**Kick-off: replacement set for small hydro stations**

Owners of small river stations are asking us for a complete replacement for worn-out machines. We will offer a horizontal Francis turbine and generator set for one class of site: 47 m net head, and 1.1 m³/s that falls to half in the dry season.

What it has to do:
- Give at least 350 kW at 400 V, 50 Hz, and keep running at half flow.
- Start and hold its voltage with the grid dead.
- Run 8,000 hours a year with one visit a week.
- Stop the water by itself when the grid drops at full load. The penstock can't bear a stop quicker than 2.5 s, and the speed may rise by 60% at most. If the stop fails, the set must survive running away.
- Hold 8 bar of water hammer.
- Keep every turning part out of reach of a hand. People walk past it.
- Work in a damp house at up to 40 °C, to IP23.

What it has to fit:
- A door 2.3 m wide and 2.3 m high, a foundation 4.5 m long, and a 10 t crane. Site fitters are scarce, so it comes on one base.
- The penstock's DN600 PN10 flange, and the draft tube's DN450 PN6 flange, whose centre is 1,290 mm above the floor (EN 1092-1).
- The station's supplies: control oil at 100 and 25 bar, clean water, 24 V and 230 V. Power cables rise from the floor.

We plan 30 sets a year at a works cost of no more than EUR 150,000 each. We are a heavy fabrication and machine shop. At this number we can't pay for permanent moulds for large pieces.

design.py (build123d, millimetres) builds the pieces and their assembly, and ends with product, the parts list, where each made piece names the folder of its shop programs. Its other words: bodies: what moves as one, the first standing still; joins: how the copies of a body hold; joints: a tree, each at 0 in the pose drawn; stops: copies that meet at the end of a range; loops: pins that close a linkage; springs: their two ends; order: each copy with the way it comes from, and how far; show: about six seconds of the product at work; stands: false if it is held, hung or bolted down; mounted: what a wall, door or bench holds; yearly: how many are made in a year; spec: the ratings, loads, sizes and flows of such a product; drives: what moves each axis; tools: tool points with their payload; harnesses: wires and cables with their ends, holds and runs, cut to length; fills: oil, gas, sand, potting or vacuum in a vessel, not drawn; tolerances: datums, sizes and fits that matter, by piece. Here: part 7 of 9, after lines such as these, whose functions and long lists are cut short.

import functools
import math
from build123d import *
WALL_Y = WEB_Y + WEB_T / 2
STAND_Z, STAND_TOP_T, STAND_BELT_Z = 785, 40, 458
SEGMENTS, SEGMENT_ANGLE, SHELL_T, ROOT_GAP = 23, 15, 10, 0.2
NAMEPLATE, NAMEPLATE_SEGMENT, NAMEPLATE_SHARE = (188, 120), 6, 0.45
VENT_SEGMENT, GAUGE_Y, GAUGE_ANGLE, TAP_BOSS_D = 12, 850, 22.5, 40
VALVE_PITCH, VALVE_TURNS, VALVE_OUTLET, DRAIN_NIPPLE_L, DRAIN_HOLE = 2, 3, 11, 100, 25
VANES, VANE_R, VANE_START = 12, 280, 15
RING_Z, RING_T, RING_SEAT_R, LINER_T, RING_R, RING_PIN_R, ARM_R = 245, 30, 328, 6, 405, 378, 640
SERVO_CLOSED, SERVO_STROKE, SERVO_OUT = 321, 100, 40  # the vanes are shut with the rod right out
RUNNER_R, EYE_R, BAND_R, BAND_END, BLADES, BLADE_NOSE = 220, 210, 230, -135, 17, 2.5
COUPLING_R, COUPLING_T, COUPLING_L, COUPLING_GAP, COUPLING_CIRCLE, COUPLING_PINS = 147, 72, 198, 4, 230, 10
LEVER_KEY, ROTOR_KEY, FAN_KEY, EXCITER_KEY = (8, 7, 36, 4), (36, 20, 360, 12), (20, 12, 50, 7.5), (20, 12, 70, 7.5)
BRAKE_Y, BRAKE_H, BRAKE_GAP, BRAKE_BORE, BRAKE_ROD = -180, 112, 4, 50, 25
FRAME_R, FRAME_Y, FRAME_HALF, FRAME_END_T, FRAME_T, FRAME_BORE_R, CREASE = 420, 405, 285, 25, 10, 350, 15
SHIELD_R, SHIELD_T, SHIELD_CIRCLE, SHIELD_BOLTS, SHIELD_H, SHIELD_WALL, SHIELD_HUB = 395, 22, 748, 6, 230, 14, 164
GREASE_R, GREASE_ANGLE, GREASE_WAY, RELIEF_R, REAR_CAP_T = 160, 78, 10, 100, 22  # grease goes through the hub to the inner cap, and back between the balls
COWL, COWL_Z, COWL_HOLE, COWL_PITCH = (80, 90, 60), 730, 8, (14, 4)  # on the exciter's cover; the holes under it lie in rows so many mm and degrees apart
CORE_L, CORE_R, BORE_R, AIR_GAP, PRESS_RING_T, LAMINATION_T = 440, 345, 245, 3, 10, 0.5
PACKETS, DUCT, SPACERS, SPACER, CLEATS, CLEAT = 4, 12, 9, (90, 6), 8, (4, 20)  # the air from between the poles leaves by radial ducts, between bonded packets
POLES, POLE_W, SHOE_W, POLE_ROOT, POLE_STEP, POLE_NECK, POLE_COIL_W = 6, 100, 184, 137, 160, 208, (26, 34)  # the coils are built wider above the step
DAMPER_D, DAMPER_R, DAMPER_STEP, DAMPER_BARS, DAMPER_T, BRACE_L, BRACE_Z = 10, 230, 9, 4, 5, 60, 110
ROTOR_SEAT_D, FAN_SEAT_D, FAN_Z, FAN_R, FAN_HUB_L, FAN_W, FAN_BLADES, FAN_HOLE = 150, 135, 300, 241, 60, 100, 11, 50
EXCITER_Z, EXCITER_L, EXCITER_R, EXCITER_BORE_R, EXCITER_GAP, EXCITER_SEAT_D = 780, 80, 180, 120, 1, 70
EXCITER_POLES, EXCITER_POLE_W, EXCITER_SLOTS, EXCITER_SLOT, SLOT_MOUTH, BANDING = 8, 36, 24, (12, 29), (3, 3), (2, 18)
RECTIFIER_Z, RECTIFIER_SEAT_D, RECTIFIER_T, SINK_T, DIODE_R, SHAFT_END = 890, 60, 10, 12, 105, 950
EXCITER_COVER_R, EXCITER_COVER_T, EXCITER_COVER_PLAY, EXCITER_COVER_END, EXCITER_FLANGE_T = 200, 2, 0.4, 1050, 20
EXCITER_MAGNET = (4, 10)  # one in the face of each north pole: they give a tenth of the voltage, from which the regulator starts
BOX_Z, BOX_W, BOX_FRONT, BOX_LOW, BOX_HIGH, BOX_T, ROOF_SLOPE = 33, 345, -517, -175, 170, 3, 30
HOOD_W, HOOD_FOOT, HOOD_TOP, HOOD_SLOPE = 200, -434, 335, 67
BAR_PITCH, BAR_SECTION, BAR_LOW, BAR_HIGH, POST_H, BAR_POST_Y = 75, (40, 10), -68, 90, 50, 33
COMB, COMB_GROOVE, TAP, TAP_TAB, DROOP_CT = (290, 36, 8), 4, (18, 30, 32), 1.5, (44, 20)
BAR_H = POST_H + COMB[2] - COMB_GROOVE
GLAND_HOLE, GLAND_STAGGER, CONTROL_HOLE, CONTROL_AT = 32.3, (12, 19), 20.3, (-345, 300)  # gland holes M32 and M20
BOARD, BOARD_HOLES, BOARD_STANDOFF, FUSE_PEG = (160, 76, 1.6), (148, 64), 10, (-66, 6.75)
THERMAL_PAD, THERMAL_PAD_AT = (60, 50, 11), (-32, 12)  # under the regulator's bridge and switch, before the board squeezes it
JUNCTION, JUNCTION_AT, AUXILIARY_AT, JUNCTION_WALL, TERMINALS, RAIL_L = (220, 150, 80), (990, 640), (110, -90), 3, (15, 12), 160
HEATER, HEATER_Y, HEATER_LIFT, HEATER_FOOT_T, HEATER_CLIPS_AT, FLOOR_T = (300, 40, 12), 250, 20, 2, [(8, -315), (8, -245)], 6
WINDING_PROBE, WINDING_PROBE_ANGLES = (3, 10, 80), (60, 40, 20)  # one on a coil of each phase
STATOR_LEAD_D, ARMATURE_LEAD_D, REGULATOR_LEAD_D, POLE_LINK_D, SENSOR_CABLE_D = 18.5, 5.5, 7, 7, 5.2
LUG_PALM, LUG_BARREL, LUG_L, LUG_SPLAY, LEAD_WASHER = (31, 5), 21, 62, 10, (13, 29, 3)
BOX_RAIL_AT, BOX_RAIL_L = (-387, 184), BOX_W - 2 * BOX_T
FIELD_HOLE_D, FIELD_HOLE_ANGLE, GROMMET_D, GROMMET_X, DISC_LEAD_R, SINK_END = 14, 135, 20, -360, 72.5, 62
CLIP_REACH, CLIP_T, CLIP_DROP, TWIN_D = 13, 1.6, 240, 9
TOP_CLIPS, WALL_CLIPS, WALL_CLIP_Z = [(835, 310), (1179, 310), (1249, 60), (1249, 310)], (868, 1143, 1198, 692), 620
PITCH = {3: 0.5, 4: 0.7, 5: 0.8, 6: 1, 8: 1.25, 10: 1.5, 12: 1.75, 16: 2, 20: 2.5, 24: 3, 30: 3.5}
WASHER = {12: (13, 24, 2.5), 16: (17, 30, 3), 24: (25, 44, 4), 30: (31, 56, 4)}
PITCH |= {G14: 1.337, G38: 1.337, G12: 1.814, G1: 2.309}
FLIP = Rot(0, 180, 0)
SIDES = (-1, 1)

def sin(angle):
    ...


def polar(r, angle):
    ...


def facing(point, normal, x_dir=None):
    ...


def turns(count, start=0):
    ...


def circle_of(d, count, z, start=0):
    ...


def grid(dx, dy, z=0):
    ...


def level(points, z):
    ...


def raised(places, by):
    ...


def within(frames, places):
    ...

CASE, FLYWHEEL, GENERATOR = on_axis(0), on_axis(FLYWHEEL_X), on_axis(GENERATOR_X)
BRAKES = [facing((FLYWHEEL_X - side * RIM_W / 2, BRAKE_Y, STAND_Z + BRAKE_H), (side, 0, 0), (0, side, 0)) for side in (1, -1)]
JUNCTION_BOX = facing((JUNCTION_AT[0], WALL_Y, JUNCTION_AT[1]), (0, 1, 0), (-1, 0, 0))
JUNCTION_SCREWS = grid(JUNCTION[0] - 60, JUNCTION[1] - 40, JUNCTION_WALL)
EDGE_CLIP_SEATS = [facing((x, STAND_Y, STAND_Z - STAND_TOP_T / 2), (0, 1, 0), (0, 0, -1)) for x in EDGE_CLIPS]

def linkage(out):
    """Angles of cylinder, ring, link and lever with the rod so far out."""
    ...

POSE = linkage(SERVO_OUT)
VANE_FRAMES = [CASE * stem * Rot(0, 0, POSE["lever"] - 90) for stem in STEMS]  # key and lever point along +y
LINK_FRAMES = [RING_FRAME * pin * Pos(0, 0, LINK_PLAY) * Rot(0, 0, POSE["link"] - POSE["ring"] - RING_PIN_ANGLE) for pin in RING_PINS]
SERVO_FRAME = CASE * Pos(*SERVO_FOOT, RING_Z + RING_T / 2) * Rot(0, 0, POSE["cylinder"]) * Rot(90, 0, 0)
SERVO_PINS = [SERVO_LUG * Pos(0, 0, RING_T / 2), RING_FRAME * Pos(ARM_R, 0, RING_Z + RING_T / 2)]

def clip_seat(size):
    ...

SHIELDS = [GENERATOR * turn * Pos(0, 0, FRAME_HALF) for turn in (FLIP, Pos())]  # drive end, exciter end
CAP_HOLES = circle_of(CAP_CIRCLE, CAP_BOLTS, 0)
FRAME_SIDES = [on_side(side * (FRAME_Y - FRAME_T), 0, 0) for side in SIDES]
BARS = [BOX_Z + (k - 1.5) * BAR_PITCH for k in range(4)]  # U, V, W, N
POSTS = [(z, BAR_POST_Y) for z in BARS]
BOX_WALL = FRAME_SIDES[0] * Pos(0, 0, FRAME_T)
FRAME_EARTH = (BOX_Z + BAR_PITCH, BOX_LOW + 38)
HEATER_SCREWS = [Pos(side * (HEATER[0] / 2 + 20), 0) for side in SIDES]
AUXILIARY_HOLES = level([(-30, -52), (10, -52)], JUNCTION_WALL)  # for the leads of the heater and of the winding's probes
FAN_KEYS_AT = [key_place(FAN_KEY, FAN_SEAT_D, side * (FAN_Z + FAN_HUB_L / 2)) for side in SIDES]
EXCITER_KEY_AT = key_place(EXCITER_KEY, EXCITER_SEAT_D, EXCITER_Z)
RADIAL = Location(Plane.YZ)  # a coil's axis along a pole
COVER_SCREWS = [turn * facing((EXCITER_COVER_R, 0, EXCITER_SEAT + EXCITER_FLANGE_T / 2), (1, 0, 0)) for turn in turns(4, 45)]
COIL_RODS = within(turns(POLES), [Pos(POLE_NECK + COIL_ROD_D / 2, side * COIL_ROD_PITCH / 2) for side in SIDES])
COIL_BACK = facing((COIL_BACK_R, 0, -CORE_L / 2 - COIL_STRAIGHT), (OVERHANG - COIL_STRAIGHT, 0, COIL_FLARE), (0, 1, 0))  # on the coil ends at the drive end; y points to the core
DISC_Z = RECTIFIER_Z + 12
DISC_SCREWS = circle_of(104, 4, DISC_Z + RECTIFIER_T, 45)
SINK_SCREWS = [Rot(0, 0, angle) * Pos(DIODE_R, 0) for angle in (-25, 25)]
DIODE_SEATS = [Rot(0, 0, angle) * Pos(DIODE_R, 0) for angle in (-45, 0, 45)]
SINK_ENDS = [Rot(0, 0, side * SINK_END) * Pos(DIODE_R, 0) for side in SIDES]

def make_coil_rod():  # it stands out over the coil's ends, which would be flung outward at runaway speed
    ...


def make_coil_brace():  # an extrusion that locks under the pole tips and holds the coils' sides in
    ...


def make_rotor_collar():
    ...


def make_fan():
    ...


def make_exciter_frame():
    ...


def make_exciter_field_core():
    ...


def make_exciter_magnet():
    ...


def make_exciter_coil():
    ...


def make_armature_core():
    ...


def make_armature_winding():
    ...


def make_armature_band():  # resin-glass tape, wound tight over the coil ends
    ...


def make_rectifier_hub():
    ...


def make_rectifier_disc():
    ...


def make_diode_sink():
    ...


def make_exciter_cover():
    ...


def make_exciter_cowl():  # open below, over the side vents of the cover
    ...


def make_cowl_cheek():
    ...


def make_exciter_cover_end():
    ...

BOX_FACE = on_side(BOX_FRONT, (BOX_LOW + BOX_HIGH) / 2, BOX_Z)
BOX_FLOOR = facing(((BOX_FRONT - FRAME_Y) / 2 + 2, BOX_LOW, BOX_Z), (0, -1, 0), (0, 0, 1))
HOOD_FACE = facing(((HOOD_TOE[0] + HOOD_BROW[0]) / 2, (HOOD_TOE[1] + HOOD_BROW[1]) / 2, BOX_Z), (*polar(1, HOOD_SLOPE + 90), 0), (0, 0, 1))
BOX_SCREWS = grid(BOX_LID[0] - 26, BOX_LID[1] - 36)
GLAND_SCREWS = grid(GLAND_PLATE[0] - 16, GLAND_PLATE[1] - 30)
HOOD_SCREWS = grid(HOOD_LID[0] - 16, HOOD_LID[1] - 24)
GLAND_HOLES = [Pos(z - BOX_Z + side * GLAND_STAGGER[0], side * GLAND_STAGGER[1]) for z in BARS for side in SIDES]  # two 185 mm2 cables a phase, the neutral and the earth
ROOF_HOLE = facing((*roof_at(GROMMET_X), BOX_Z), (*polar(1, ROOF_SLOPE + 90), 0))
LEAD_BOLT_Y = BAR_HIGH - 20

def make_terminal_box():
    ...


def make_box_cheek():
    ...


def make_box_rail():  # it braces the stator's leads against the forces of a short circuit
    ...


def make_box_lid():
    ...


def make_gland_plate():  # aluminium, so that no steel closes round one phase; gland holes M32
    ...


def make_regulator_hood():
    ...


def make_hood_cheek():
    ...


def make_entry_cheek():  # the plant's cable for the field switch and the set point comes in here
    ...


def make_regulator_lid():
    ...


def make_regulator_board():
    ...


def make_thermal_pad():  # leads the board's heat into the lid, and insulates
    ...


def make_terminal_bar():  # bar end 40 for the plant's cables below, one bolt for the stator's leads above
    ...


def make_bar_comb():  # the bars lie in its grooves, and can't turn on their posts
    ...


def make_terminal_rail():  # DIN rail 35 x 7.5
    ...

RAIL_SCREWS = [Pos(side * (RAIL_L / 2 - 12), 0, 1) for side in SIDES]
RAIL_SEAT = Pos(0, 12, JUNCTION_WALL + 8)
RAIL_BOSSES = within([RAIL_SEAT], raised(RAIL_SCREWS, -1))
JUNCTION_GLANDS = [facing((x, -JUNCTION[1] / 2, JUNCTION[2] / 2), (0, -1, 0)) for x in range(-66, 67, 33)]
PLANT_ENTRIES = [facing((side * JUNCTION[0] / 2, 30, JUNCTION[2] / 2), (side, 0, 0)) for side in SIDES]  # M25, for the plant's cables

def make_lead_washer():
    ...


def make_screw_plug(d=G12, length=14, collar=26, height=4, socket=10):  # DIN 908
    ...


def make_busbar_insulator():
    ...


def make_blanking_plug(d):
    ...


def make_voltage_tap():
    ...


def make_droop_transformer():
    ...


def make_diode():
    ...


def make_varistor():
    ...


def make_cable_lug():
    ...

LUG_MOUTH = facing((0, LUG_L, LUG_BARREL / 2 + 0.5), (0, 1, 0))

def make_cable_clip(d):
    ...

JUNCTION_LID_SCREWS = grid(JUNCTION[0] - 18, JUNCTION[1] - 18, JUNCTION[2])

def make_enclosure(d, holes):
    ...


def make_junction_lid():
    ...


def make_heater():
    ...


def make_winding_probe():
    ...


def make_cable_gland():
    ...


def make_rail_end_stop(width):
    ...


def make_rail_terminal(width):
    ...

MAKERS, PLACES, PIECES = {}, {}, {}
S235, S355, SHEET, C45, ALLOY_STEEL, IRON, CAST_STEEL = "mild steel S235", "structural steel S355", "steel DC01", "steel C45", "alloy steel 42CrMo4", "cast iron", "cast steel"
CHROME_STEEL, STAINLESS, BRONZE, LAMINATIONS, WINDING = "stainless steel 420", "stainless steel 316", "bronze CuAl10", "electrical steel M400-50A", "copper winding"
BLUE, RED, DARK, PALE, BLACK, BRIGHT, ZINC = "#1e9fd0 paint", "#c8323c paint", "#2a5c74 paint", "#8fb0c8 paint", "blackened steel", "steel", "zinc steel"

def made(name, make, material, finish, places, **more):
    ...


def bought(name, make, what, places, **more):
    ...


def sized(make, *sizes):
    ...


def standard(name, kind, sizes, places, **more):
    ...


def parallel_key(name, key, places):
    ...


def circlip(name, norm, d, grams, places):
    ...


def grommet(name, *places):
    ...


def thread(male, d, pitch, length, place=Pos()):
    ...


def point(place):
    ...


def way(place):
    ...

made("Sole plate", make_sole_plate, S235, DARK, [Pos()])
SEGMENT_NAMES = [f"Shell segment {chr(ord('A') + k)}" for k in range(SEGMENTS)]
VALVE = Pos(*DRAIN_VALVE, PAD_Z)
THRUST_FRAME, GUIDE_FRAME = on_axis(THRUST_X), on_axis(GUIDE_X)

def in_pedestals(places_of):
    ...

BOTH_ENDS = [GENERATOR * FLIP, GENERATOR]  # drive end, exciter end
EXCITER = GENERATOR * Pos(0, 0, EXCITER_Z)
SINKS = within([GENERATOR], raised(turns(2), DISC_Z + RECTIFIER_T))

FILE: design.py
made("Coil rod", make_coil_rod, ALLOY_STEEL, BRIGHT, within([GENERATOR], COIL_RODS))
made("Coil brace", make_coil_brace, "aluminium 6063-T6", "aluminium", within(raised(BOTH_ENDS, BRACE_Z), turns(POLES, 180 / POLES)))
made("Rotor collar", make_rotor_collar, S355, BRIGHT, raised([GENERATOR], CORE_L / 2))
made("Fan", make_fan, "aluminium A356", "aluminium", raised(BOTH_ENDS, FAN_Z))
parallel_key("Fan key", FAN_KEY, within([GENERATOR], FAN_KEYS_AT))
circlip("Fan circlip", "MA 4016", FAN_SEAT_D, 69, raised(BOTH_ENDS, FAN_Z + FAN_HUB_L + 0.05))
made("Exciter frame", make_exciter_frame, IRON, BLUE, [GENERATOR])
standard("Exciter bolt", "ISO4762", (12, 120), within(SHIELDS[1:], raised(CAP_HOLES, SHIELD_H + REAR_CAP_T + EXCITER_FLANGE_T)))
made("Exciter field core", make_exciter_field_core, LAMINATIONS, BRIGHT, [EXCITER])
made("Exciter coil", make_exciter_coil, WINDING, "copper", [EXCITER * turn * RADIAL for turn in turns(EXCITER_POLES)])
bought("Exciter magnet", make_exciter_magnet, "block magnet NdFeB N35SH {} x {} x {}, magnetised through its thickness, 150 C".format(*EXCITER_MAGNET, EXCITER_L),
       within([EXCITER], circle_of(2 * EXCITER_BORE_R + EXCITER_MAGNET[0], EXCITER_POLES // 2, -EXCITER_L / 2)), material="magnet NdFeB", finish="nickel", grams=24)
parallel_key("Armature key", EXCITER_KEY, [GENERATOR * EXCITER_KEY_AT])
made("Armature core", make_armature_core, LAMINATIONS, BRIGHT, [EXCITER])
made("Armature winding", make_armature_winding, WINDING, "copper", [EXCITER])
made("Armature band", make_armature_band, "insulation winding", "white plastic", [EXCITER * FLIP, EXCITER])
circlip("Armature circlip", "DIN 471", EXCITER_SEAT_D, 22, raised([EXCITER], EXCITER_L / 2 + 0.05))
made("Rectifier hub", make_rectifier_hub, S235, ZINC, [GENERATOR])
made("Rectifier disc", make_rectifier_disc, "G10 laminate", "green plastic", raised([GENERATOR], DISC_Z))
standard("Disc screw", "ISO4762", (8, 20), within([GENERATOR], DISC_SCREWS))
made("Diode sink", make_diode_sink, "aluminium 6061-T6", "aluminium", SINKS)
standard("Sink screw", "ISO4762", (8, 20), [place * FLIP for place in within(SINKS, raised(SINK_SCREWS, -RECTIFIER_T))])
DIODE = dict(material="copper", finish="nickel", grams=25, threads=[thread(True, 8, PITCH[8], 11)])
bought("Forward diode", make_diode, "stud diode 70 A 1200 V, M8, cathode to stud, 25 W", within(SINKS[:1], raised(DIODE_SEATS, SINK_T)), **DIODE)
bought("Reverse diode", make_diode, "stud diode 70 A 1200 V, M8, anode to stud, 25 W", within(SINKS[1:], raised(DIODE_SEATS, SINK_T)), **DIODE)
FIELD_STUDS = [sink * end * Pos(0, 0, SINK_T) for sink, end in zip(SINKS, SINK_ENDS[::-1])]
bought("Varistor", make_varistor, "strap varistor 34 mm, 275 V, 40 kA", [SINKS[0] * Pos(0, -DIODE_R * sin(SINK_END), SINK_T)], material="ceramic", finish="blue plastic", grams=40)
standard("Varistor screw", "ISO4762", (6, 12), [sink * end * Pos(0, 0, SINK_T + 1) for sink, end in zip(SINKS, SINK_ENDS)])
standard("Field lead screw", "ISO4762", (6, 12), raised(FIELD_STUDS, 1))
made("Exciter cover", make_exciter_cover, SHEET, BLUE, [GENERATOR])
made("Exciter cover end", make_exciter_cover_end, SHEET, BLUE, raised([GENERATOR], EXCITER_COVER_END - EXCITER_COVER_T))
made("Exciter cowl", make_exciter_cowl, SHEET, BLUE, [GENERATOR])
made("Cowl cheek", make_cowl_cheek, SHEET, BLUE, [GENERATOR * Pos(0, 0, z) for z in (COWL_Z - COWL[0] / 2, COWL_Z + COWL[0] / 2 - EXCITER_COVER_T)])
standard("Exciter cover screw", "ISO7045", (6, 12), within([GENERATOR], COVER_SCREWS), finish=BLUE)

# Terminal box, regulator and junction box

TERMINAL_WALL, REGULATOR_SEAT = GENERATOR * BOX_WALL, GENERATOR * HOOD_FACE
LEAD_SEATS = within([TERMINAL_WALL], [Pos(z, LEAD_BOLT_Y, BAR_H) for z in BARS])
LUG_SEATS = within(LEAD_SEATS, [side * Rot(0, 0, LUG_SPLAY) for side in (Pos(0, 0, BAR_SECTION[1]), FLIP)])  # one on each face of a bar
BAR_SEATS = within([TERMINAL_WALL], level(POSTS, BAR_H + BAR_SECTION[1]))
TERMINAL_W, END_STOP_W = 6.2, 9.5
made("Terminal box", make_terminal_box, SHEET, BLUE, [GENERATOR])
made("Box cheek", make_box_cheek, SHEET, BLUE, [GENERATOR * Pos(0, 0, z) for z in (BOX_Z - BOX_W / 2, BOX_Z + BOX_W / 2 - BOX_T)])
made("Box rail", make_box_rail, S235, BLUE, [GENERATOR * Pos(*BOX_RAIL_AT, BOX_Z - BOX_RAIL_L / 2)])
made("Box lid", make_box_lid, SHEET, BLUE, [GENERATOR * BOX_FACE])
made("Gland plate", make_gland_plate, "aluminium 5052-H32", BLUE, [GENERATOR * BOX_FLOOR])
standard("Box screw", "ISO7045", (6, 10), raised(within(PLACES["Box lid"], BOX_SCREWS) + within(PLACES["Gland plate"], GLAND_SCREWS), BOX_T), finish=BLUE)
bought("Blanking plug", sized(make_blanking_plug, GLAND_HOLE), "snap-in blanking plug for an M32 gland hole", within(PLACES["Gland plate"], raised(GLAND_HOLES, BOX_T)), material="TPE", finish="black plastic", grams=4)
standard("Post stud", "ROD", (10, 25), within([TERMINAL_WALL], level(POSTS, 25 - FRAME_T)))
bought("Busbar insulator", make_busbar_insulator, "busbar insulator 50 high M10", within([TERMINAL_WALL], level(POSTS, 0)), material="polyester DMC", finish="#8a2a20 plastic", grams=155, threads=[thread(False, 10, PITCH[10], 17.5, end) for end in (Pos(0, 0, POST_H), FLIP)])
made("Bar comb", make_bar_comb, "G10 laminate", "green plastic", [TERMINAL_WALL * Pos(BOX_Z, BAR_POST_Y, POST_H)])
made("Terminal bar", make_terminal_bar, "copper ETP", "tin", within([TERMINAL_WALL], [Pos(z, 0, BAR_H) for z in BARS]))
bought("Voltage tap", make_voltage_tap, "fused voltage tap for a busbar, M10, 2 A, 500 V, 70 kA", BAR_SEATS[1:3], material="PA6", finish="grey plastic", grams=35)
standard("Bar bolt", "ISO4017", (10, 30), [BAR_SEATS[0], *raised(PLACES["Voltage tap"], TAP_TAB), BAR_SEATS[3]])
bought("Cable lug", make_cable_lug, "tubular cable lug 150 mm2, M12, tinned copper", LUG_SEATS, material="copper", finish="tin", grams=80)
standard("Lead bolt", "ISO4017", (12, 40), raised(LUG_SEATS[1::2], LUG_PALM[1]))
bought("Lead washer", make_lead_washer, "conical spring washer DIN6796 for M12, 13 x 29 x 3, pressed flat", raised(LUG_SEATS[::2], LUG_PALM[1]), material="spring steel", finish=ZINC, grams=12)
standard("Lead nut", "ISO4032", (12,), raised(PLACES["Lead washer"], LEAD_WASHER[2]))
bought("Droop transformer", make_droop_transformer, "split-core current transformer 400 A / 100 mA, 2.5 VA, 720 V, window 21, with leads", [LUG_SEATS[0] * LUG_MOUTH * Pos(0, 0, -DROOP_CT[1] - 1)], material="PA6", finish="black plastic", grams=90)
grommet("Roof grommet", GENERATOR * ROOF_HOLE)
standard("Frame earth washer", "ISO7089", (12,), within([TERMINAL_WALL], level([FRAME_EARTH], 0)))
standard("Frame earth bolt", "ISO4017", (12, 20), raised(PLACES["Frame earth washer"], WASHER[12][2]))
made("Regulator hood", make_regulator_hood, SHEET, BLUE, [GENERATOR])
made("Hood cheek", make_hood_cheek, SHEET, BLUE, raised([GENERATOR], BOX_Z - HOOD_W / 2))
made("Entry cheek", make_entry_cheek, SHEET, BLUE, raised([GENERATOR], BOX_Z + HOOD_W / 2 - BOX_T))
bought("Control plug", sized(make_blanking_plug, CONTROL_HOLE), "snap-in blanking plug for an M20 gland hole", within(PLACES["Entry cheek"], level([CONTROL_AT], BOX_T)), material="TPE", finish="black plastic", grams=2)
made("Regulator lid", make_regulator_lid, SHEET, BLUE, [REGULATOR_SEAT])
standard("Regulator lid screw", "ISO7045", (5, 8), within([REGULATOR_SEAT], raised(HOOD_SCREWS, 2)), finish=BLUE)

standard("Board standoff", "STANDOFF", (4, BOARD_STANDOFF), within([REGULATOR_SEAT], grid(*BOARD_HOLES, -BOARD_STANDOFF)))
bought("Thermal pad", make_thermal_pad, "thermal pad {} x {} x {}, ultra-soft silicone gap filler, self-adhesive, 3 W/mK".format(*THERMAL_PAD), [REGULATOR_SEAT * FLIP * Pos(*THERMAL_PAD_AT)],
       material="silicone", finish="grey rubber", grams=95)
made("Regulator board", make_regulator_board, "FR4", "green plastic", [REGULATOR_SEAT * Pos(0, 0, -BOARD_STANDOFF) * FLIP])
standard("Standoff screw", "ISO7045", (4, 6), within([REGULATOR_SEAT], grid(*BOARD_HOLES, 2)), finish=BLUE)

standard("Board screw", "ISO7045", (4, 6), within(PLACES["Regulator board"], grid(*BOARD_HOLES, BOARD[2])))
JUNCTION_NAME = "die-cast aluminium enclosure {} x {} x {}, IP66".format(*JUNCTION)
JUNCTION_THREADS = [thread(False, d, pitch, depth, place) for d, pitch, depth, places in ((5, PITCH[5], 14, JUNCTION_LID_SCREWS), (5, PITCH[5], 10, RAIL_BOSSES), (25, 1.5, JUNCTION_WALL, PLANT_ENTRIES)) for place in places]
AUXILIARY_BOX = GENERATOR * FRAME_SIDES[1] * Pos(*AUXILIARY_AT, FRAME_T)
ENCLOSURES = [JUNCTION_BOX, AUXILIARY_BOX]
RAILS = within(ENCLOSURES, [RAIL_SEAT])
bought("Junction box", sized(make_enclosure, 16, JUNCTION_GLANDS), JUNCTION_NAME, [JUNCTION_BOX], material="aluminium", finish=BLUE, grams=850,
       threads=JUNCTION_THREADS + [thread(False, 16, 1.5, JUNCTION_WALL, place) for place in JUNCTION_GLANDS])
bought("Auxiliary box", sized(make_enclosure, GROMMET_D, AUXILIARY_HOLES), JUNCTION_NAME + ", rear entry", [AUXILIARY_BOX], material="aluminium", finish=BLUE, grams=850, threads=JUNCTION_THREADS)
grommet("Auxiliary grommet", *within([AUXILIARY_BOX], AUXILIARY_HOLES))
bought("Junction lid", make_junction_lid, "lid of " + JUNCTION_NAME, raised(ENCLOSURES, JUNCTION[2]), material="aluminium", finish=BLUE, grams=265)
standard("Junction box screw", "ISO4762", (6, 16), within(ENCLOSURES, JUNCTION_SCREWS))
standard("Junction lid screw", "ISO7045", (5, 12), within(ENCLOSURES, raised(JUNCTION_LID_SCREWS, JUNCTION_WALL)))
bought("Cable gland", make_cable_gland, "EMC gland M16 x 1.5 for 4.5 to 6 mm sensor leads, nickel-plated, IP68", within([JUNCTION_BOX], JUNCTION_GLANDS), material="brass", finish="nickel", grams=25, threads=[thread(True, 16, 1.5, 6)])
bought("Entry plug", sized(make_screw_plug, 25, 7, 28, 3, 10), "blanking screw M25 x 1.5 for a cable entry, nickel-plated", within(ENCLOSURES, PLANT_ENTRIES), material="brass", finish="nickel", grams=40, threads=[thread(True, 25, 1.5, 7)])
bought("Terminal rail", make_terminal_rail, f"DIN rail 35 x 7.5, {RAIL_L} long", RAILS, material="steel", finish=ZINC, grams=55)
standard("Rail screw", "ISO7045", (5, 8), within(RAILS, RAIL_SCREWS))
TERMINAL_SEATS = [rail * Pos((k - (count - 1) / 2) * TERMINAL_W, 0, 2) for rail, count in zip(RAILS, TERMINALS) for k in range(count)]
bought("Earth terminal", sized(make_rail_terminal, TERMINAL_W), "PE rail terminal 4 mm2, its foot bonds to the rail", [TERMINAL_SEATS.pop(TERMINALS[0])], material="PA6", finish="green plastic", grams=14)
bought("Rail terminal", sized(make_rail_terminal, TERMINAL_W), "rail terminal 4 mm2 32 A", TERMINAL_SEATS, material="PA6", finish="grey plastic", grams=9)
bought("Rail end stop", sized(make_rail_end_stop, END_STOP_W), "end bracket for DIN rail 35", [rail * Pos(side * (count * TERMINAL_W + END_STOP_W) / 2, 0, 2) for rail, count in zip(RAILS, TERMINALS) for side in SIDES], material="PA6", finish="grey plastic", grams=14)
bought("Standstill heater", make_heater, "anti-condensation strip heater 230 V 250 W with thermostat, thermal cut-out and leads", within(PLACES["Frame floor"], [Pos(0, HEATER_Y, FLOOR_T)]), material=STAINLESS, finish="stainless", grams=900)
standard("Heater screw", "ISO7045", (6, 10), within(PLACES["Standstill heater"], raised(HEATER_SCREWS, HEATER_FOOT_T)))
bought("Winding probe", make_winding_probe, "Pt100 strip sensor for windings, three-wire, class B, 2.5 kV, to 180 C, with PTFE leads",
       [GENERATOR * Rot(0, 0, angle) * COIL_BACK * Pos(0, -WINDING_PROBE[2] / 2 - 12) for angle in WINDING_PROBE_ANGLES], material="FR4", finish="white plastic", grams=1)
CLIP_SEATS = in_pedestals(lambda size: [clip_seat(size)]) + level(TOP_CLIPS, STAND_Z) + [facing((x, WALL_Y, WALL_CLIP_Z), (0, 1, 0), (-1, 0, 0)) for x in WALL_CLIPS]
CLIP_SEATS += EDGE_CLIP_SEATS + within(PLACES["Frame back"], [Pos(*at) * FLIP for at in HEATER_CLIPS_AT])
TWIN_SEATS = (0, 2, 6)  # these take the cables of both probes of the thrust pedestal
bought("Cable clip", sized(make_cable_clip, SENSOR_CABLE_D), "P-clip DIN 3016, rubber-lined, 5 x 12, for M6", [seat for k, seat in enumerate(CLIP_SEATS) if k not in TWIN_SEATS], material="steel", finish=ZINC, grams=5)
bought("Twin clip", sized(make_cable_clip, TWIN_D), f"P-clip DIN 3016, rubber-lined, {TWIN_D} x 12, for M6", [CLIP_SEATS[k] for k in TWIN_SEATS], material="steel", finish=ZINC, grams=7)
standard("Clip screw", "ISO7045", (6, 10), raised(CLIP_SEATS, CLIP_T))


def placed(name):
    piece = MAKERS[name]()
    return [place * piece for place in PLACES[name]]


def copies(*names):
    """A piece's name stands for all its copies."""
    return [copy for name in names for copy in ([f"{name}-{k + 1}" for k in range(len(PLACES[name]))] if name in PLACES else [name])]


def place_of(copy):
    name, number = copy.rsplit("-", 1)
    return PLACES[name][int(number) - 1]


# Joins


def joined(how, name, *others):
    """Joins the copies of name to those of each other piece, shared out evenly."""
    joins = []
    for other in others:
        a, b = copies(name), copies(other)
        count = max(len(a), len(b))
        joins += [[a[k * len(a) // count], b[k * len(b) // count], how] for k in range(count)]
    return joins


def welded(*seams):
    return [join for seam in seams for join in joined("weld", *seam)]


def pressed(*fits):
    return [join for fit in fits for join in joined("press", *fit)]


STATOR_LAYERS = [(packet, copies("Duct spacer")[k * SPACERS : (k + 1) * SPACERS]) for k, packet in enumerate(copies("Stator core"))]
POLE_FLANGES = [copies("Pole flange")[k : k + POLES] + copies("Pole tip flange")[k : k + POLES] for k in (0, POLES)]  # exciter end, drive end
STRIP = copies("Rail terminal")[: TERMINALS[0]] + copies("Earth terminal") + copies("Rail terminal")[TERMINALS[0] :]
JOINS = [
    *welded(("Sole plate", "Platform side web", "Platform end web", "Platform rib", "Base web", "Cross web", "Base rib", "Platform sleeve", "Anchor sleeve", "Base post"),
            ("Platform deck", "Platform side web", "Platform end web", "Platform rib", "Platform sleeve", "Base web", "Deck", "Near pad", "Far pad", "Drain block"),
            ("Deck", "Base web", "Base rib", "Anchor sleeve", "Base post", "Stand front wall", "Stand back wall", "Stand cross wall", "Stand rib", "Plinth wall", "Plinth back wall", "Plinth end", "Plinth rib"),
            ("Base web", "Base rib", "Platform side web-2"),
            ("Stand front wall", "Stand cross wall", "Stand belt-1"), ("Stand back wall", "Stand cross wall", "Stand belt-2"), ("Stand belt", "Stand rib"), ("Tie rail", "Stand rib-6", "Stand rib-7"),
            ("Stand top", "Stand front wall", "Stand back wall", "Stand rib", "Thrust pedestal pad", "Guide pedestal pad"),
            *((wall, f"Plinth rib-{2 * k - 1}", f"Plinth rib-{2 * k}", f"Plinth belt-{k}", "Plinth end", "Plinth top") for k, wall in enumerate(("Plinth wall", "Plinth back wall"), 1)),
            ("Plinth end", "Plinth end belt"), ("Plinth top", "Plinth end", "Plinth rib", "Plinth pad")),
    *welded(*((stay, "Stay vane", *SEGMENT_NAMES) for stay in copies("Stay ring")), *zip(SEGMENT_NAMES, SEGMENT_NAMES[1:]),
            *((throat, stay, SEGMENT_NAMES[0], *SEGMENT_NAMES[-3:], "Inlet cone") for throat, stay in zip(("Right throat", "Left throat"), copies("Stay ring"))), ("Right throat", "Left throat"),
            ("Inlet cone", "Inlet flange", "Front saddle", "Back saddle", "Saddle side", "Servo gusset", "Tapping boss-2"), ("Servo seat", "Servo gusset", "Servo lug"), ("Far foot", "Front saddle", "Back saddle", "Saddle side"),
            ("Near foot", "Leg front", "Leg side", "Leg back"), ("Leg side", "Leg front", "Leg back", SEGMENT_NAMES[3]), ("Leg front", SEGMENT_NAMES[3]), ("Leg back", SEGMENT_NAMES[3]),
            ("Near lug", SEGMENT_NAMES[8], SEGMENT_NAMES[9]), ("Far lug", SEGMENT_NAMES[14], SEGMENT_NAMES[15]), ("Tapping boss-1", SEGMENT_NAMES[VENT_SEGMENT]),
            ("Nameplate holder", SEGMENT_NAMES[NAMEPLATE_SEGMENT]), ("Drain pipe", SEGMENT_NAMES[0]),
            ("Balance pipe", "Balance flange"), ("Leak pipe", "Leak flange"), ("Drip tray", "Tray weir"), ("Runner blade", "Runner crown", "Runner band")),
    *welded(("Guard side", "Guard hood", "Arch mesh", "Upper mesh", "Lower mesh", "Guard foot"), ("Guard hood", "Guard boss"),
            *((end, "Core bar", "Lead rail", "Frame wrapper", "Frame front", "Frame back", "Frame floor", "Generator foot") for end in copies("Frame end")),
            ("Frame wrapper", "Frame front", "Frame back", "Frame lug", "Terminal box", "Regulator hood"), ("Terminal box", "Frame front", "Box cheek", "Hood cheek", "Entry cheek"), ("Box cheek", "Frame front", "Box rail"), ("Regulator hood", "Hood cheek", "Entry cheek"),
            *((press, "Core cleat") for press in copies("Press ring")), *((packet, "Core cleat", *spacers) for packet, spacers in STATOR_LAYERS), ("Exciter cover", "Exciter cover end", "Exciter cowl", "Cowl cheek"), ("Exciter cowl", "Cowl cheek")),
    *pressed(("Head cover", "Inner stem bush", "Outer stem bush"), ("Outlet cover", "Stub bush"), ("Vane link", "Link bush"),
             ("Vane lever", "Lever pin"), ("Regulating ring", "Ring liner", "Liner pin", "Link pin", "Servo pin-2"), ("Servo lug", "Servo pin-1"), ("Stay ring", "Cover dowel"),
             ("Near pad", "Case dowel-1", "Case dowel-2"), ("Far pad", "Case dowel-3", "Case dowel-4"), ("Plinth pad", "Generator dowel"),
             ("Thrust pedestal", "Pedestal dowel-1", "Pedestal dowel-2", "Cap dowel-1", "Cap dowel-2"), ("Thrust cap", "Stop pin-1", "Stop pin-3"),
             ("Guide pedestal", "Pedestal dowel-3", "Pedestal dowel-4", "Cap dowel-3", "Cap dowel-4"), ("Guide cap", "Stop pin-2"), ("Brake piston", "Brake shoe"), ("Coupling pin", "Coupling buffer"),
             ("Turbine shaft", "Water thrower", "Flywheel", "Speed wheel", "Turbine coupling"),
             ("Generator shaft", "Generator coupling", "Rotor core", "Rotor collar", "Fan", "Ball bearing inner ring", "Armature core", "Rectifier hub"), ("Exciter frame", "Exciter field core")),
    *joined("solder", "Cooler tube", "Cooler plate", "Cooler fins"), *joined("solder", "Oil scraper", "Oil tube"), *welded(*((end, "Damper bar") for end in copies("Damper plate"))),
    *joined("crimp", "Leak fitting", "Leak pipe"), *joined("crimp", "Flush fitting", "Flush pipe"),  # the cutting rings
    *joined("snap", "Servo circlip", "Servo pin"), *joined("snap", "Bearing circlip", "Generator shaft"), *joined("snap", "Fan circlip", "Generator shaft"), *joined("snap", "Armature circlip", "Generator shaft"),
    *joined("snap", "Baffle grommet", "Air baffle-2"), *joined("snap", "Auxiliary grommet", "Auxiliary box"), *joined("snap", "Control plug", "Entry cheek"), *joined("snap", "Droop transformer", "Cable lug-1"),
    *joined("snap", "Rail end stop", "Terminal rail"), *joined("snap", "Blanking plug", "Gland plate"), *joined("snap", "Roof grommet", "Terminal box"),
    *([terminal, f"Terminal rail-{1 if k < TERMINALS[0] else 2}", "snap"] for k, terminal in enumerate(STRIP)),
    *joined("glue", "Brake lining", "Brake shoe"), *joined("glue", "Generator nameplate", "Frame wrapper"), *joined("glue", "Exciter magnet", "Exciter field core"),
    *joined("glue", "Thermal pad", "Regulator lid"),  # its self-adhesive face
    # impregnating varnish
    *joined("glue", "Stator core-1", "Slot liner", "Slot wedge"), *joined("glue", "Stator winding", "Slot liner", "Auxiliary winding", "Winding probe"),
    *joined("glue", "Rotor core", "Pole sleeve", "Pole flange", "Pole tip flange", "Coil rod", "Coil brace", "Damper plate"), *joined("glue", "Pole coil", "Pole sleeve"),
    *joined("glue", "Exciter coil", "Exciter field core"), *joined("glue", "Armature winding", "Armature core", "Armature band"),
]

# What moves

VANE_NUMBERS, PAIR = range(1, VANES + 1), (1, 2)
BODIES = {
    "frame": ["Sole plate-1"],
    "rotor": copies("Turbine shaft", "Oil disc", "Oil disc screw", "Shaft sleeve", "Sleeve seal", "Sleeve screw", "Water thrower", "Runner crown", "Runner blade", "Runner band", "Runner key", "Runner washer", "Runner nut", "Runner cone", "Cone lock washer", "Cone screw", "Flywheel", "Flywheel key", "Flywheel nut", "Speed wheel",
                    "Coupling key", "Turbine coupling", "Generator coupling", "Coupling pin", "Coupling buffer", "Coupling washer", "Coupling nut", "Generator shaft", "Rotor key", "Rotor core", "Pole coil",
                    "Damper bar", "Damper plate", "Coil rod", "Coil brace", "Pole sleeve", "Pole flange", "Pole tip flange", "Rotor collar", "Fan", "Fan key", "Fan circlip", "Ball bearing inner ring", "Bearing circlip",
                    "Armature circlip", "Armature key", "Armature core", "Armature winding", "Armature band", "Rectifier hub", "Rectifier disc", "Disc screw", "Diode sink", "Sink screw",
                    "Forward diode", "Reverse diode", "Varistor", "Varistor screw", "Field lead screw"),
    "barrel": copies("Servomotor barrel", "Servo hose end") + copies("Fitting seal")[2:],
    "rod": copies("Servomotor rod", "Servo lock nut", "Servo clevis"),
    "ring": copies("Regulating ring", "Ring liner", "Ring grease nipple", "Liner pin", "Link pin", "Servo pin-2", "Servo circlip-2"),
    **{f"vane {k}": [f"{name}-{k}" for name in ("Guide vane", "Stem seal", "Lever key", "Vane lever", "Lever pin", "Vane arm", "Lever cap", "Lever bolt", "Shear pin", "Shear pin screw")] for k in VANE_NUMBERS},
    **{f"link {k}": [f"Vane link-{k}", f"Link bush-{2 * k - 1}", f"Link bush-{2 * k}"] for k in VANE_NUMBERS},
    **{f"brake {k}": [f"{name}-{k}" for name in ("Brake piston", "Brake seal", "Brake shoe", "Brake lining")] for k in PAIR},
    **{f"oil ring {k}": [f"Oil ring-{k}"] for k in PAIR},
    "drain spindle": copies("Drain valve spindle"),
}


def joint(name, kind, on, moves, place, **more):
    return {"name": name, "type": kind, "on": on, "moves": moves, "at": point(place), "axis": way(place), **more}


def swing(angle_of):
    """The range of a linkage angle over the servomotor's stroke."""
    angles = [angle_of(linkage(out)) - angle_of(POSE) for out in range(0, SERVO_STROKE + 1, 5)]
    return [round(min(angles), 2), round(max(angles), 2)]


OPEN, SHUT = -SERVO_OUT, SERVO_STROKE - SERVO_OUT
JOINTS = [
    joint("shaft", "hinge", "frame", "rotor", THRUST_FRAME * FLIP),
    joint("servomotor swing", "hinge", "frame", "barrel", SERVO_PINS[0], range=swing(lambda pose: pose["cylinder"])),
    joint("servomotor", "slide", "barrel", "rod", SERVO_FRAME * RADIAL, range=[OPEN, SHUT]),
    joint("regulating ring", "hinge", "frame", "ring", CASE * Pos(0, 0, RING_Z), range=swing(lambda pose: pose["ring"])),
    *(joint(f"guide vane {k}", "hinge", "frame", f"vane {k}", VANE_FRAMES[k - 1], range=swing(lambda pose: pose["lever"])) for k in VANE_NUMBERS),
    *(joint(f"vane link {k}", "hinge", "ring", f"link {k}", LINK_FRAMES[k - 1], range=swing(lambda pose: pose["link"] - pose["ring"])) for k in VANE_NUMBERS),
    *(joint(f"brake {k}", "slide", "frame", f"brake {k}", BRAKES[k - 1], range=[0, BRAKE_GAP]) for k in PAIR),
    *(joint(f"oil ring {k}", "hinge", "frame", f"oil ring {k}", place_of(f"Oil ring-{k}"), slack=True) for k in PAIR),  # they hang loose on the journals
    joint("drain valve", "screw", "frame", "drain spindle", VALVE, pitch=VALVE_PITCH, range=[0, 360 * VALVE_TURNS], holds_by=["Drain valve body-1", "Drain valve spindle-1"]),
]
LOOPS = [{"between": ["rod", "ring"], "at": point(SERVO_PINS[1]), "axis": way(CASE)},
         *({"between": [f"link {k}", f"vane {k}"], "at": point(place_of(f"Link bush-{2 * k}")), "axis": way(CASE)} for k in VANE_NUMBERS)]
STOPS = [*({"joint": "servomotor", "at": end, "between": ["Servomotor rod-1", "Servomotor barrel-1"]} for end in (OPEN, SHUT)),
         *({"joint": f"brake {k}", "at": 0, "between": [f"Brake piston-{k}", f"Brake cover-{k}"]} for k in PAIR),
         *({"joint": f"brake {k}", "at": BRAKE_GAP, "between": [f"Brake lining-{k}", "Flywheel-1"]} for k in PAIR),
         *({"joint": "drain valve", "at": end, "between": ["Drain valve spindle-1", "Drain valve body-1"]} for end in (0, 360 * VALVE_TURNS))]

# Order of assembly

ABOVE, BELOW, LEFT, RIGHT, FRONT, BACK = [0, 0, 1], [0, 0, -1], [-1, 0, 0], [1, 0, 0], [0, -1, 0], [0, 1, 0]


def first(*names):
    return [{"put": copies(*names)}]


def put(side, travel, *names):
    return [{"put": copies(name), "from": side, "travel": travel} for name in names]


def singly(side, travel, *names):
    return put(side, travel, *copies(*names))


def unit(side, travel, *names):
    return [{"put": copies(*names), "from": side, "travel": travel}]


def led(name, *moves):
    """Comes in round a corner; the moves, each a side and a length, go from its place outward."""
    return [{"put": copies(name), "path": [[round(c * length, 2) for c in side] for side, length in moves]}]


def fit(travel, *names):
    """Each copy goes in along its own axis."""
    steps = []
    for name in names:
        sides = {}
        for copy in copies(name):
            sides.setdefault(tuple(way(place_of(copy))), []).append(copy)
        steps += [{"put": alike, "from": list(side), "travel": travel} for side, alike in sides.items()]
    return steps


def wound(*names):
    return [{"put": [copy], "in_place": "wound"} for copy in copies(*names)]


def group(name, *steps):
    return [{"group": name, "steps": sum(steps, [])}]


def outward(k):
    return [0, *(round(c, 5) for c in polar(1, -90 - (k + 0.5) * SEGMENT_ANGLE))]


def enclosure_steps(k, box):
    """The box with its strip of terminals."""
    terminals = (STRIP[: TERMINALS[0]], STRIP[TERMINALS[0] :])[k - 1]
    stops, screws, rail_screws = (both[len(both) // 2 * (k - 1) : len(both) // 2 * k] for both in (copies("Rail end stop"), copies("Junction box screw"), copies("Rail screw")))
    strip = group(f"terminal strip {k}", first(f"Terminal rail-{k}"), singly(LEFT, 150, stops[0], *terminals, stops[1]))
    return strip + put(BACK, 900, box) + unit(BACK, 900, *screws) + put(BACK, 900, f"@terminal strip {k}") + unit(BACK, 900, *rail_screws)


(STAND_CLIPS, HEATER_CLIPS), (STAND_CLIP_SCREWS, HEATER_CLIP_SCREWS) = ((copies(name)[: -len(HEATER_CLIPS_AT)], copies(name)[-len(HEATER_CLIPS_AT) :]) for name in ("Cable clip", "Clip screw"))
BASE_STEPS = [
    first("Sole plate"),
    put(ABOVE, 250, "Platform side web", "Platform end web", "Platform rib", "Base web", "Cross web", "Base rib", "Platform sleeve", "Anchor sleeve", "Base post", "Platform deck", "Deck", "Near pad", "Far pad", "Drain block"),
    put(ABOVE, 700, "Stand front wall", "Stand cross wall", "Stand back wall", "Stand rib", "Plinth wall", "Plinth back wall", "Plinth end", "Plinth rib"),
    put(FRONT, 800, "Stand belt-1", "Plinth belt-1"), put(BACK, 800, "Stand belt-2", "Plinth belt-2", "Tie rail"),
    put(ABOVE, 400, "Plinth end belt", "Stand top", "Thrust pedestal pad", "Guide pedestal pad", "Plinth top", "Plinth pad"),
    put(BELOW, 260, "Levelling screw"),
    group("earth bar", first("Earth bar"), fit(60, "Earth stud", "Earth stud nut")), put(FRONT, 520, "@earth bar"), fit(520, "Earth bar bolt"),
]
BEARING_STEPS = [
    group("scraper", first("Oil scraper"), put(BELOW, 30, "Oil tube"), put(ABOVE, 30, "Scraper shim", "Thrust lid", "Scraper screw")),
    group("cooler", first("Cooler fins"), put(BACK, 400, "Cooler tube"), put(FRONT, 30, "Cooler plate")),
    group("thrust cap", first("Thrust cap"), fit(30, "Stop pin-1", "Stop pin-3")), group("guide cap", first("Guide cap"), fit(30, "Stop pin-2")),
    *(group(f"thrust ring {k}", first(carrier), fit(60, *(copy for name in ("Pad spring", "Thrust pad", "Thrust pad screw") for copy in copies(name)[4 * k - 4 : 4 * k]))) for k, carrier in zip(PAIR, ("Pad carrier", "Lower pad carrier"))),
    group("sleeve", first("Shaft sleeve"), put(LEFT, 40, "Sleeve seal")),
    group("turbine shaft", first("Turbine shaft"), put(LEFT, 460, "Water thrower", "@sleeve"), fit(100, "Sleeve screw"), put(RIGHT, 1250, "Oil disc", "Oil disc screw"),
          led("Upper shell-1", (RIGHT, 10), (ABOVE, 260)), led("Lower shell-1", (RIGHT, 10), (BELOW, 260)), led("Oil ring-1", (ABOVE, 50), (RIGHT, 1200)),
          fit(120, "Runner key", "Flywheel key"), put(RIGHT, 820, "Flywheel", "Flywheel nut", "Speed wheel cover", "Speed wheel"), put(ABOVE, 500, "Upper shell-2"), put(BELOW, 500, "Lower shell-2"),
          led("Oil ring-2", (ABOVE, 50), (RIGHT, 400)), put(ABOVE, 500, "Coupling key-1"), put(RIGHT, 220, "Turbine coupling"), wound("Felt ring")),
    put(ABOVE, 600, "Thrust pedestal", "Guide pedestal", "Pedestal stud", "Pedestal washer", "Pedestal nut", "Pedestal dowel", "Pedestal dowel nut", "@thrust ring 2"),
    put(FRONT, 1100, "Sump gasket", "@cooler", "Cooler gasket", "Cooler cover", "Cooler screw"),
    put(ABOVE, 700, "@turbine shaft"), fit(60, "Wheel cover screw"), group("pickup", first("Speed pickup"), put(ABOVE, 50, "Pickup nut")), put(BELOW, 50, "@pickup"),
    put(ABOVE, 600, "@thrust ring 1", "@thrust cap", "@guide cap", "Cap dowel", "Cap dowel nut", "Thrust cap bolt", "Guide cap bolt", "Thrust lid gasket", "Lid spacer", "Guide lid gasket", "@scraper", "Guide lid", "Lid screw", "Cap eye bolt"),
    fit(1000, *copies("Plug seal")[1:], "Oil plug", "Breather", "Oil level gauge", "Bearing probe"),
]
CASE_STEPS = [
    group("head cover", first("Head cover"), put(LEFT, 120, "Crown labyrinth", "Crown labyrinth screw", "Inner stem bush", "Cover seal-1"), put(RIGHT, 60, "Outer stem bush")),
    *(group(f"vane {k}", first(f"Guide vane-{k}"), put(RIGHT, 250, f"Stem seal-{k}")) for k in VANE_NUMBERS),
    *(group(f"link {k}", first(f"Vane link-{k}"), put(RIGHT, 30, f"Link bush-{2 * k - 1}", f"Link bush-{2 * k}")) for k in VANE_NUMBERS),
    *(group(f"lever {k}", first(f"Vane lever-{k}"), fit(60, f"Lever pin-{k}", f"Vane arm-{k}", f"Shear pin-{k}", f"Shear pin screw-{k}")) for k in VANE_NUMBERS),
    group("ring", first("Regulating ring"), put(LEFT, 40, "Ring liner", "Liner pin"), fit(30, "Ring grease nipple")),
    group("seal box", first("Seal box"), put(LEFT, 30, "Box seal"), singly(RIGHT, 120, "Packing ring-1", "Packing ring-2", "Lantern ring", "Packing ring-3", "Packing ring-4"),
          put(RIGHT, 120, "Gland stud", "Gland", "Gland nut"), group("drip tray", first("Drip tray"), put(RIGHT, 40, "Tray weir", "Fitting seal-1", "Leak fitting")), put(BELOW, 120, "@drip tray"), fit(80, "Tray bolt", "Fitting seal-2", "Flush fitting")),
    group("balance pipe", first("Balance pipe"), put(LEFT, 30, "Balance flange-1"), put(RIGHT, 30, "Balance flange-2")),
    group("leak pipe", first("Leak pipe"), put(RIGHT, 30, "Leak flange")),
    group("servomotor", first("Servomotor barrel", "Servomotor rod"), put(way(SERVO_FRAME * RADIAL), 60, "Servo lock nut", "Servo clevis")),
    group("turbine", first("Stay ring-1"), put(LEFT, 200, "Stay vane", "Stay ring-2"), *(put(outward(k), 900, name) for k, name in enumerate(SEGMENT_NAMES)),
          put(RIGHT, 400, "Right throat"), put(LEFT, 400, "Left throat"), put(BACK, 600, "Inlet cone", "Inlet flange"),
          put(BELOW, 800, "Leg back"), put(RIGHT, 300, "Leg side-1"), put(LEFT, 300, "Leg side-2"), put(FRONT, 300, "Leg front"),
          put(BELOW, 800, "Front saddle", "Back saddle", "Saddle side", "Near foot", "Far foot", "Drain pipe"),
          put([0, -1, 1], 600, "Near lug"), put([0, 1, 1], 600, "Far lug"), put(RIGHT, 250, "Servo gusset", "Servo seat", "Servo lug"),
          fit(400, "Tapping boss", "Nameplate holder", "Turbine nameplate", "Nameplate screw", "Plug seal-1", "Vent plug", "Gauge seal", "Pressure gauge"), unit(LEFT, 200, "Drain valve body", "Drain valve spindle"),
          put(RIGHT, 400, "@head cover", "Cover dowel-1", "Cover dowel-2", "Head cover bolt"), put(LEFT, 750, *(f"@vane {k}" for k in VANE_NUMBERS)),
          put(RIGHT, 250, "@ring", "Ring keeper", "Keeper bolt", *(f"@link {k}" for k in VANE_NUMBERS), "Link pin"),
          *(led(key, (way(place_of(key)), 12), (RIGHT, 150)) for key in copies("Lever key")),
          put(RIGHT, 320, *(f"@lever {k}" for k in VANE_NUMBERS), "Lever cap", "Lever bolt", "@seal box", "Seal box screw", "Pipe gasket-1", "@balance pipe", "Balance port bolt", "@leak pipe"), led("Flush pipe", (BACK, 20), (RIGHT, 300)),
          led("@servomotor", (BACK, 100), (RIGHT, 300)), put(RIGHT, 250, "Servo pin"), singly(BACK, 40, "Servo circlip")),
    put(ABOVE, 100, "Near packer", "Far packer"), put(LEFT, 900, "Pipe gasket-2", "Pipe gasket-3", "@turbine"), put(ABOVE, 130, "Case washer", "Case bolt"), *(led(bolt, (LEFT, 40), (FRONT, 60), (RIGHT, 250), (BACK, 600)) for bolt in copies("Pipe foot bolt")), led("Drain nipple", (BELOW, 70), (LEFT, 120)),
    group("runner", first("Runner crown"), *(put([-0.3, *(round(c, 5) for c in polar(1, k * 360 / BLADES - 20))], 400, blade) for k, blade in enumerate(copies("Runner blade"))), put(LEFT, 150, "Runner band")),
    group("outlet cover", first("Outlet cover"), put(RIGHT, 120, "Band labyrinth", "Band labyrinth screw", "Stub bush", "Cover seal-2")),
    put(LEFT, 550, "@runner", "Runner washer", "Runner nut", "Runner cone", "Cone lock washer", "Cone screw", "@outlet cover", "Cover dowel-3", "Cover dowel-4", "Outlet cover bolt"),
    put(ABOVE, 130, "Case dowel"),  # their holes are drilled and reamed once the case is centred on the runner
]
GUARD_STEPS = [
    *(group(f"piston {k}", first(f"Brake piston-{k}"), put(rear, 30, f"Brake seal-{k}")) for k, rear in zip(PAIR, (LEFT, RIGHT))),
    *(group(f"brake {k}", first(f"Brake body-{k}"), put(rear, 160, f"Brake spring-{k}", f"@piston {k}", f"Brake cover seal-{k}", f"Brake cover-{k}", *copies("Brake cover screw")[4 * k - 4 : 4 * k]),
            fit(30, f"Brake shoe-{k}", f"Brake lining-{k}", *copies("Port seal")[2 * k - 2 : 2 * k], f"Bleed plug-{k}")) for k, rear in zip(PAIR, (LEFT, RIGHT))),
    put(FRONT, 850, "@brake 1", "@brake 2"), put(ABOVE, 120, "Brake bolt"), group("manifold", first("Oil manifold"), fit(30, *copies("Port seal")[4:], "Gallery plug")), put(BACK, 200, "@manifold", "Manifold screw"),
    singly(BACK, 60, "Manifold hose end", "Brake hose end"), fit(60, *copies("Fitting seal")[2:], "Servo hose end", "Hose clamp", "Hose clamp screw", "Twin clip", *STAND_CLIPS, *STAND_CLIP_SCREWS),
    group("guard", first("Guard hood"), put(ABOVE, 60, "Guard boss", "Guard eye bolt"),
          *(group(f"guard side {k}", first(f"Guard side-{k}"), fit(20, *(mesh for name in ("Arch mesh", "Upper mesh", "Lower mesh") for side, mesh, _ in joined("weld", "Guard side", name) if side == f"Guard side-{k}")),
                  put(side, 50, f"Guard foot-{2 * k - 1}", f"Guard foot-{2 * k}")) + put(side, 50, f"@guard side {k}") for k, side in zip(PAIR, (LEFT, RIGHT)))),
    put(ABOVE, 1300, "@guard"), put(ABOVE, 60, "Guard bolt"),
]
GENERATOR_STEPS = [
    *(group(f"packet {k + 1}", first(packet), unit(RIGHT, 20, *spacers)) for k, (packet, spacers) in enumerate(STATOR_LAYERS[:-1])),
    group("stator", first("Press ring-1"), put(RIGHT, 460, "Core cleat", *(f"@packet {k}" for k in range(1, PACKETS)), f"Stator core-{PACKETS}", "Press ring-2"),
          put(RIGHT, 480, "Slot liner"), wound("Auxiliary winding", "Stator winding"), put(RIGHT, 620, "Slot wedge"), fit(80, "Winding probe")),
    group("poles", first("Rotor core"), fit(480, "Damper bar", "Damper plate"), unit(RIGHT, 260, *POLE_FLANGES[0]), unit(LEFT, 260, *POLE_FLANGES[1]), wound("Pole sleeve", "Pole coil"), fit(520, "Coil rod"), fit(220, "Coil brace")),
    group("generator rotor", first("Generator shaft"), put(ABOVE, 100, "Rotor key"), put(RIGHT, 1250, "@poles", "Rotor collar"), put(ABOVE, 250, "Fan key"), fit(700, "Fan", "Fan circlip", "Front inner cap", "Inner bearing cap"),
          *(unit(side, 550, f"Ball bearing outer ring-{k}", f"Ball bearing inner ring-{k}") for k, side in zip(PAIR, (LEFT, RIGHT))), fit(550, "Bearing circlip")),
    group("shield 1", first("End shield"), put(RIGHT, 160, "Air baffle-1", *copies("Baffle bolt")[:3])),
    group("shield 2", first("Rear shield"), put(LEFT, 160, "Air baffle-2", *copies("Baffle bolt")[3:], "Baffle grommet")),
    group("exciter field", first("Exciter field core"), wound("Exciter coil"), put(RIGHT, 110, "Exciter magnet")),
    group("armature", first("Armature core"), wound("Armature winding", "Armature band")),
    group("rectifier", first("Rectifier disc"), fit(50, "Diode sink", "Sink screw", "Forward diode", "Reverse diode", "Varistor", "Varistor screw", "Field lead screw"), put(LEFT, 60, "Rectifier hub"), fit(60, "Disc screw")),
    group("exciter cover", first("Exciter cover"), put(RIGHT, 20, "Exciter cover end"), put(FRONT, 80, "Cowl cheek", "Exciter cowl")),
    group("regulator", first("Regulator lid"), put(way(REGULATOR_SEAT * FLIP), 30, "Thermal pad", "Board standoff"), fit(30, "Standoff screw", "Regulator board", "Board screw")),
    group("generator", first("Frame end-1"), put(RIGHT, 600, "Core bar", "Lead rail", "Frame floor", "Frame front", "Frame back", "Frame wrapper", "Frame end-2"), put(BELOW, 60, "Generator foot"), put(ABOVE, 100, "Frame lug"),
          put(FRONT, 250, "Box cheek", "Box rail", "Terminal box"), put(ABOVE, 300, "Regulator hood", "Hood cheek", "Entry cheek", "Generator nameplate"), fit(30, "Control plug"), led("Roof grommet", (way(GENERATOR * ROOF_HOLE), 12), (way(REGULATOR_SEAT), 200)),
          *(led(name, (ABOVE, 300), (RIGHT, 700)) for name in ("Standstill heater", "Heater screw")), *(led(copy, (FRONT, 200), (ABOVE, 150), (RIGHT, 500)) for copy in HEATER_CLIPS + HEATER_CLIP_SCREWS),
          group("auxiliary box", first("Auxiliary box"), fit(100, "Auxiliary grommet", *copies("Entry plug")[2:])), enclosure_steps(2, "@auxiliary box"),
          *(led(key, (way(place_of(key)), 40), (RIGHT, 700)) for key in copies("Core key")),
          put(RIGHT, 700, "@stator"), fit(200, "Core screw", "Post stud", "Busbar insulator", "Bar comb", "Frame earth washer", "Frame earth bolt"),
          *(group(f"bar {k}", first(f"Terminal bar-{k}"), fit(50, f"Cable lug-{2 * k}", f"Lead bolt-{k}", f"Cable lug-{2 * k - 1}", f"Lead washer-{k}", f"Lead nut-{k}", *["Droop transformer"] * (k == 1))) + put(FRONT, 120, f"@bar {k}") for k in range(1, len(BARS) + 1)),
          fit(120, "Voltage tap", "Bar bolt"),
          put(RIGHT, 1300, "@generator rotor"), put(LEFT, 800, "@shield 1"), put(RIGHT, 800, "@shield 2"),
          fit(800, "Shield bolt", "Frame earth stud", "Frame earth nut", "Wave spring", "Outer bearing cap", "Rear bearing cap", "Bearing cap bolt", "Grease nipple", "Grease relief plug"),
          put(ABOVE, 500, "Coupling key-2", "Armature key"), put(LEFT, 220, "Generator coupling"),
          put(RIGHT, 600, "Exciter frame", "Exciter bolt", "@exciter field", "@armature", "Armature circlip", "@rectifier"),
          *(led(mesh, (way(place_of(mesh)), 5), (way(place_of(mesh) * RADIAL), 40), (way(place_of(mesh)), 800)) for mesh in copies("Air screen", "Rear screen")), fit(800, "Screen screw"),
          put(RIGHT, 600, "@exciter cover"), fit(500, "Exciter cover screw"),
          put(way(REGULATOR_SEAT), 250, "@regulator", "Regulator lid screw"), fit(120, "Gland plate", "Box lid", "Box screw", "Blanking plug", "Louvre panel", "Louvre screw")),
    put(ABOVE, 1250, "Generator shim", "@generator"), singly(ABOVE, 130, "Generator washer", "Generator bolt", "Generator dowel"),
    *(group(f"pin {k}", first(f"Coupling pin-{k}"), put(LEFT, 180, f"Coupling buffer-{k}")) + put(RIGHT, 175, f"@pin {k}") for k in range(1, COUPLING_PINS + 1)),
    singly(LEFT, 40, "Coupling washer", "Coupling nut"),
]
JUNCTION_STEPS = [
    group("junction box", first("Junction box"), fit(30, *copies("Entry plug")[:2])), enclosure_steps(1, "@junction box"),
    put(BELOW, 30, "Cable gland"), put(BACK, 900, "Junction lid", "Junction lid screw"),
]

# Leads, cables and hoses

ACROSS = Rot(-90, 0, 0)


def ending(copy, by, place, **more):
    return {"on": copy, "by": by, "at": point(place), "out": way(place), **more}


def hold(place, **how):
    return {**how, "at": point(place), "along": way(place)}


def in_generator(r, angle, z):
    """A place whose x points away from the shaft, and whose z along it."""
    return GENERATOR * Rot(0, 0, angle) * Pos(r, 0, z)


def harness(name, after, stops, runs, **content):
    """stops: ends and holds by name; a run names them in turn, with the places that it is led through."""
    lengths, laid = iter(FREE_LENGTHS.get(name) or FREE_LENGTHS.get(name.rsplit(" ", 1)[0]) or [0] * 40), []
    for run in runs:
        *steps, last = run["via"] if isinstance(run, dict) else run
        via = [word for step in steps for word in ((step, next(lengths)) if isinstance(step, str) else (point(step),))] + [last]
        laid.append(run | {"via": via} if isinstance(run, dict) else via)
    ends = {key: stop for key, stop in stops.items() if "along" not in stop or stop.get("by") == "strip"}
    return {"name": name, "after": after, "ends": ends, "holds": {key: stop for key, stop in stops.items() if key not in ends}, "runs": laid, **content}


def lead(name, after, net, wire, amps, a, b, *via, **holds):
    return harness(name, after, {"a": a, "b": b, **holds}, [["a", *via, "b"]], wires=[[net, "a.1", "b.1", wire, amps]])
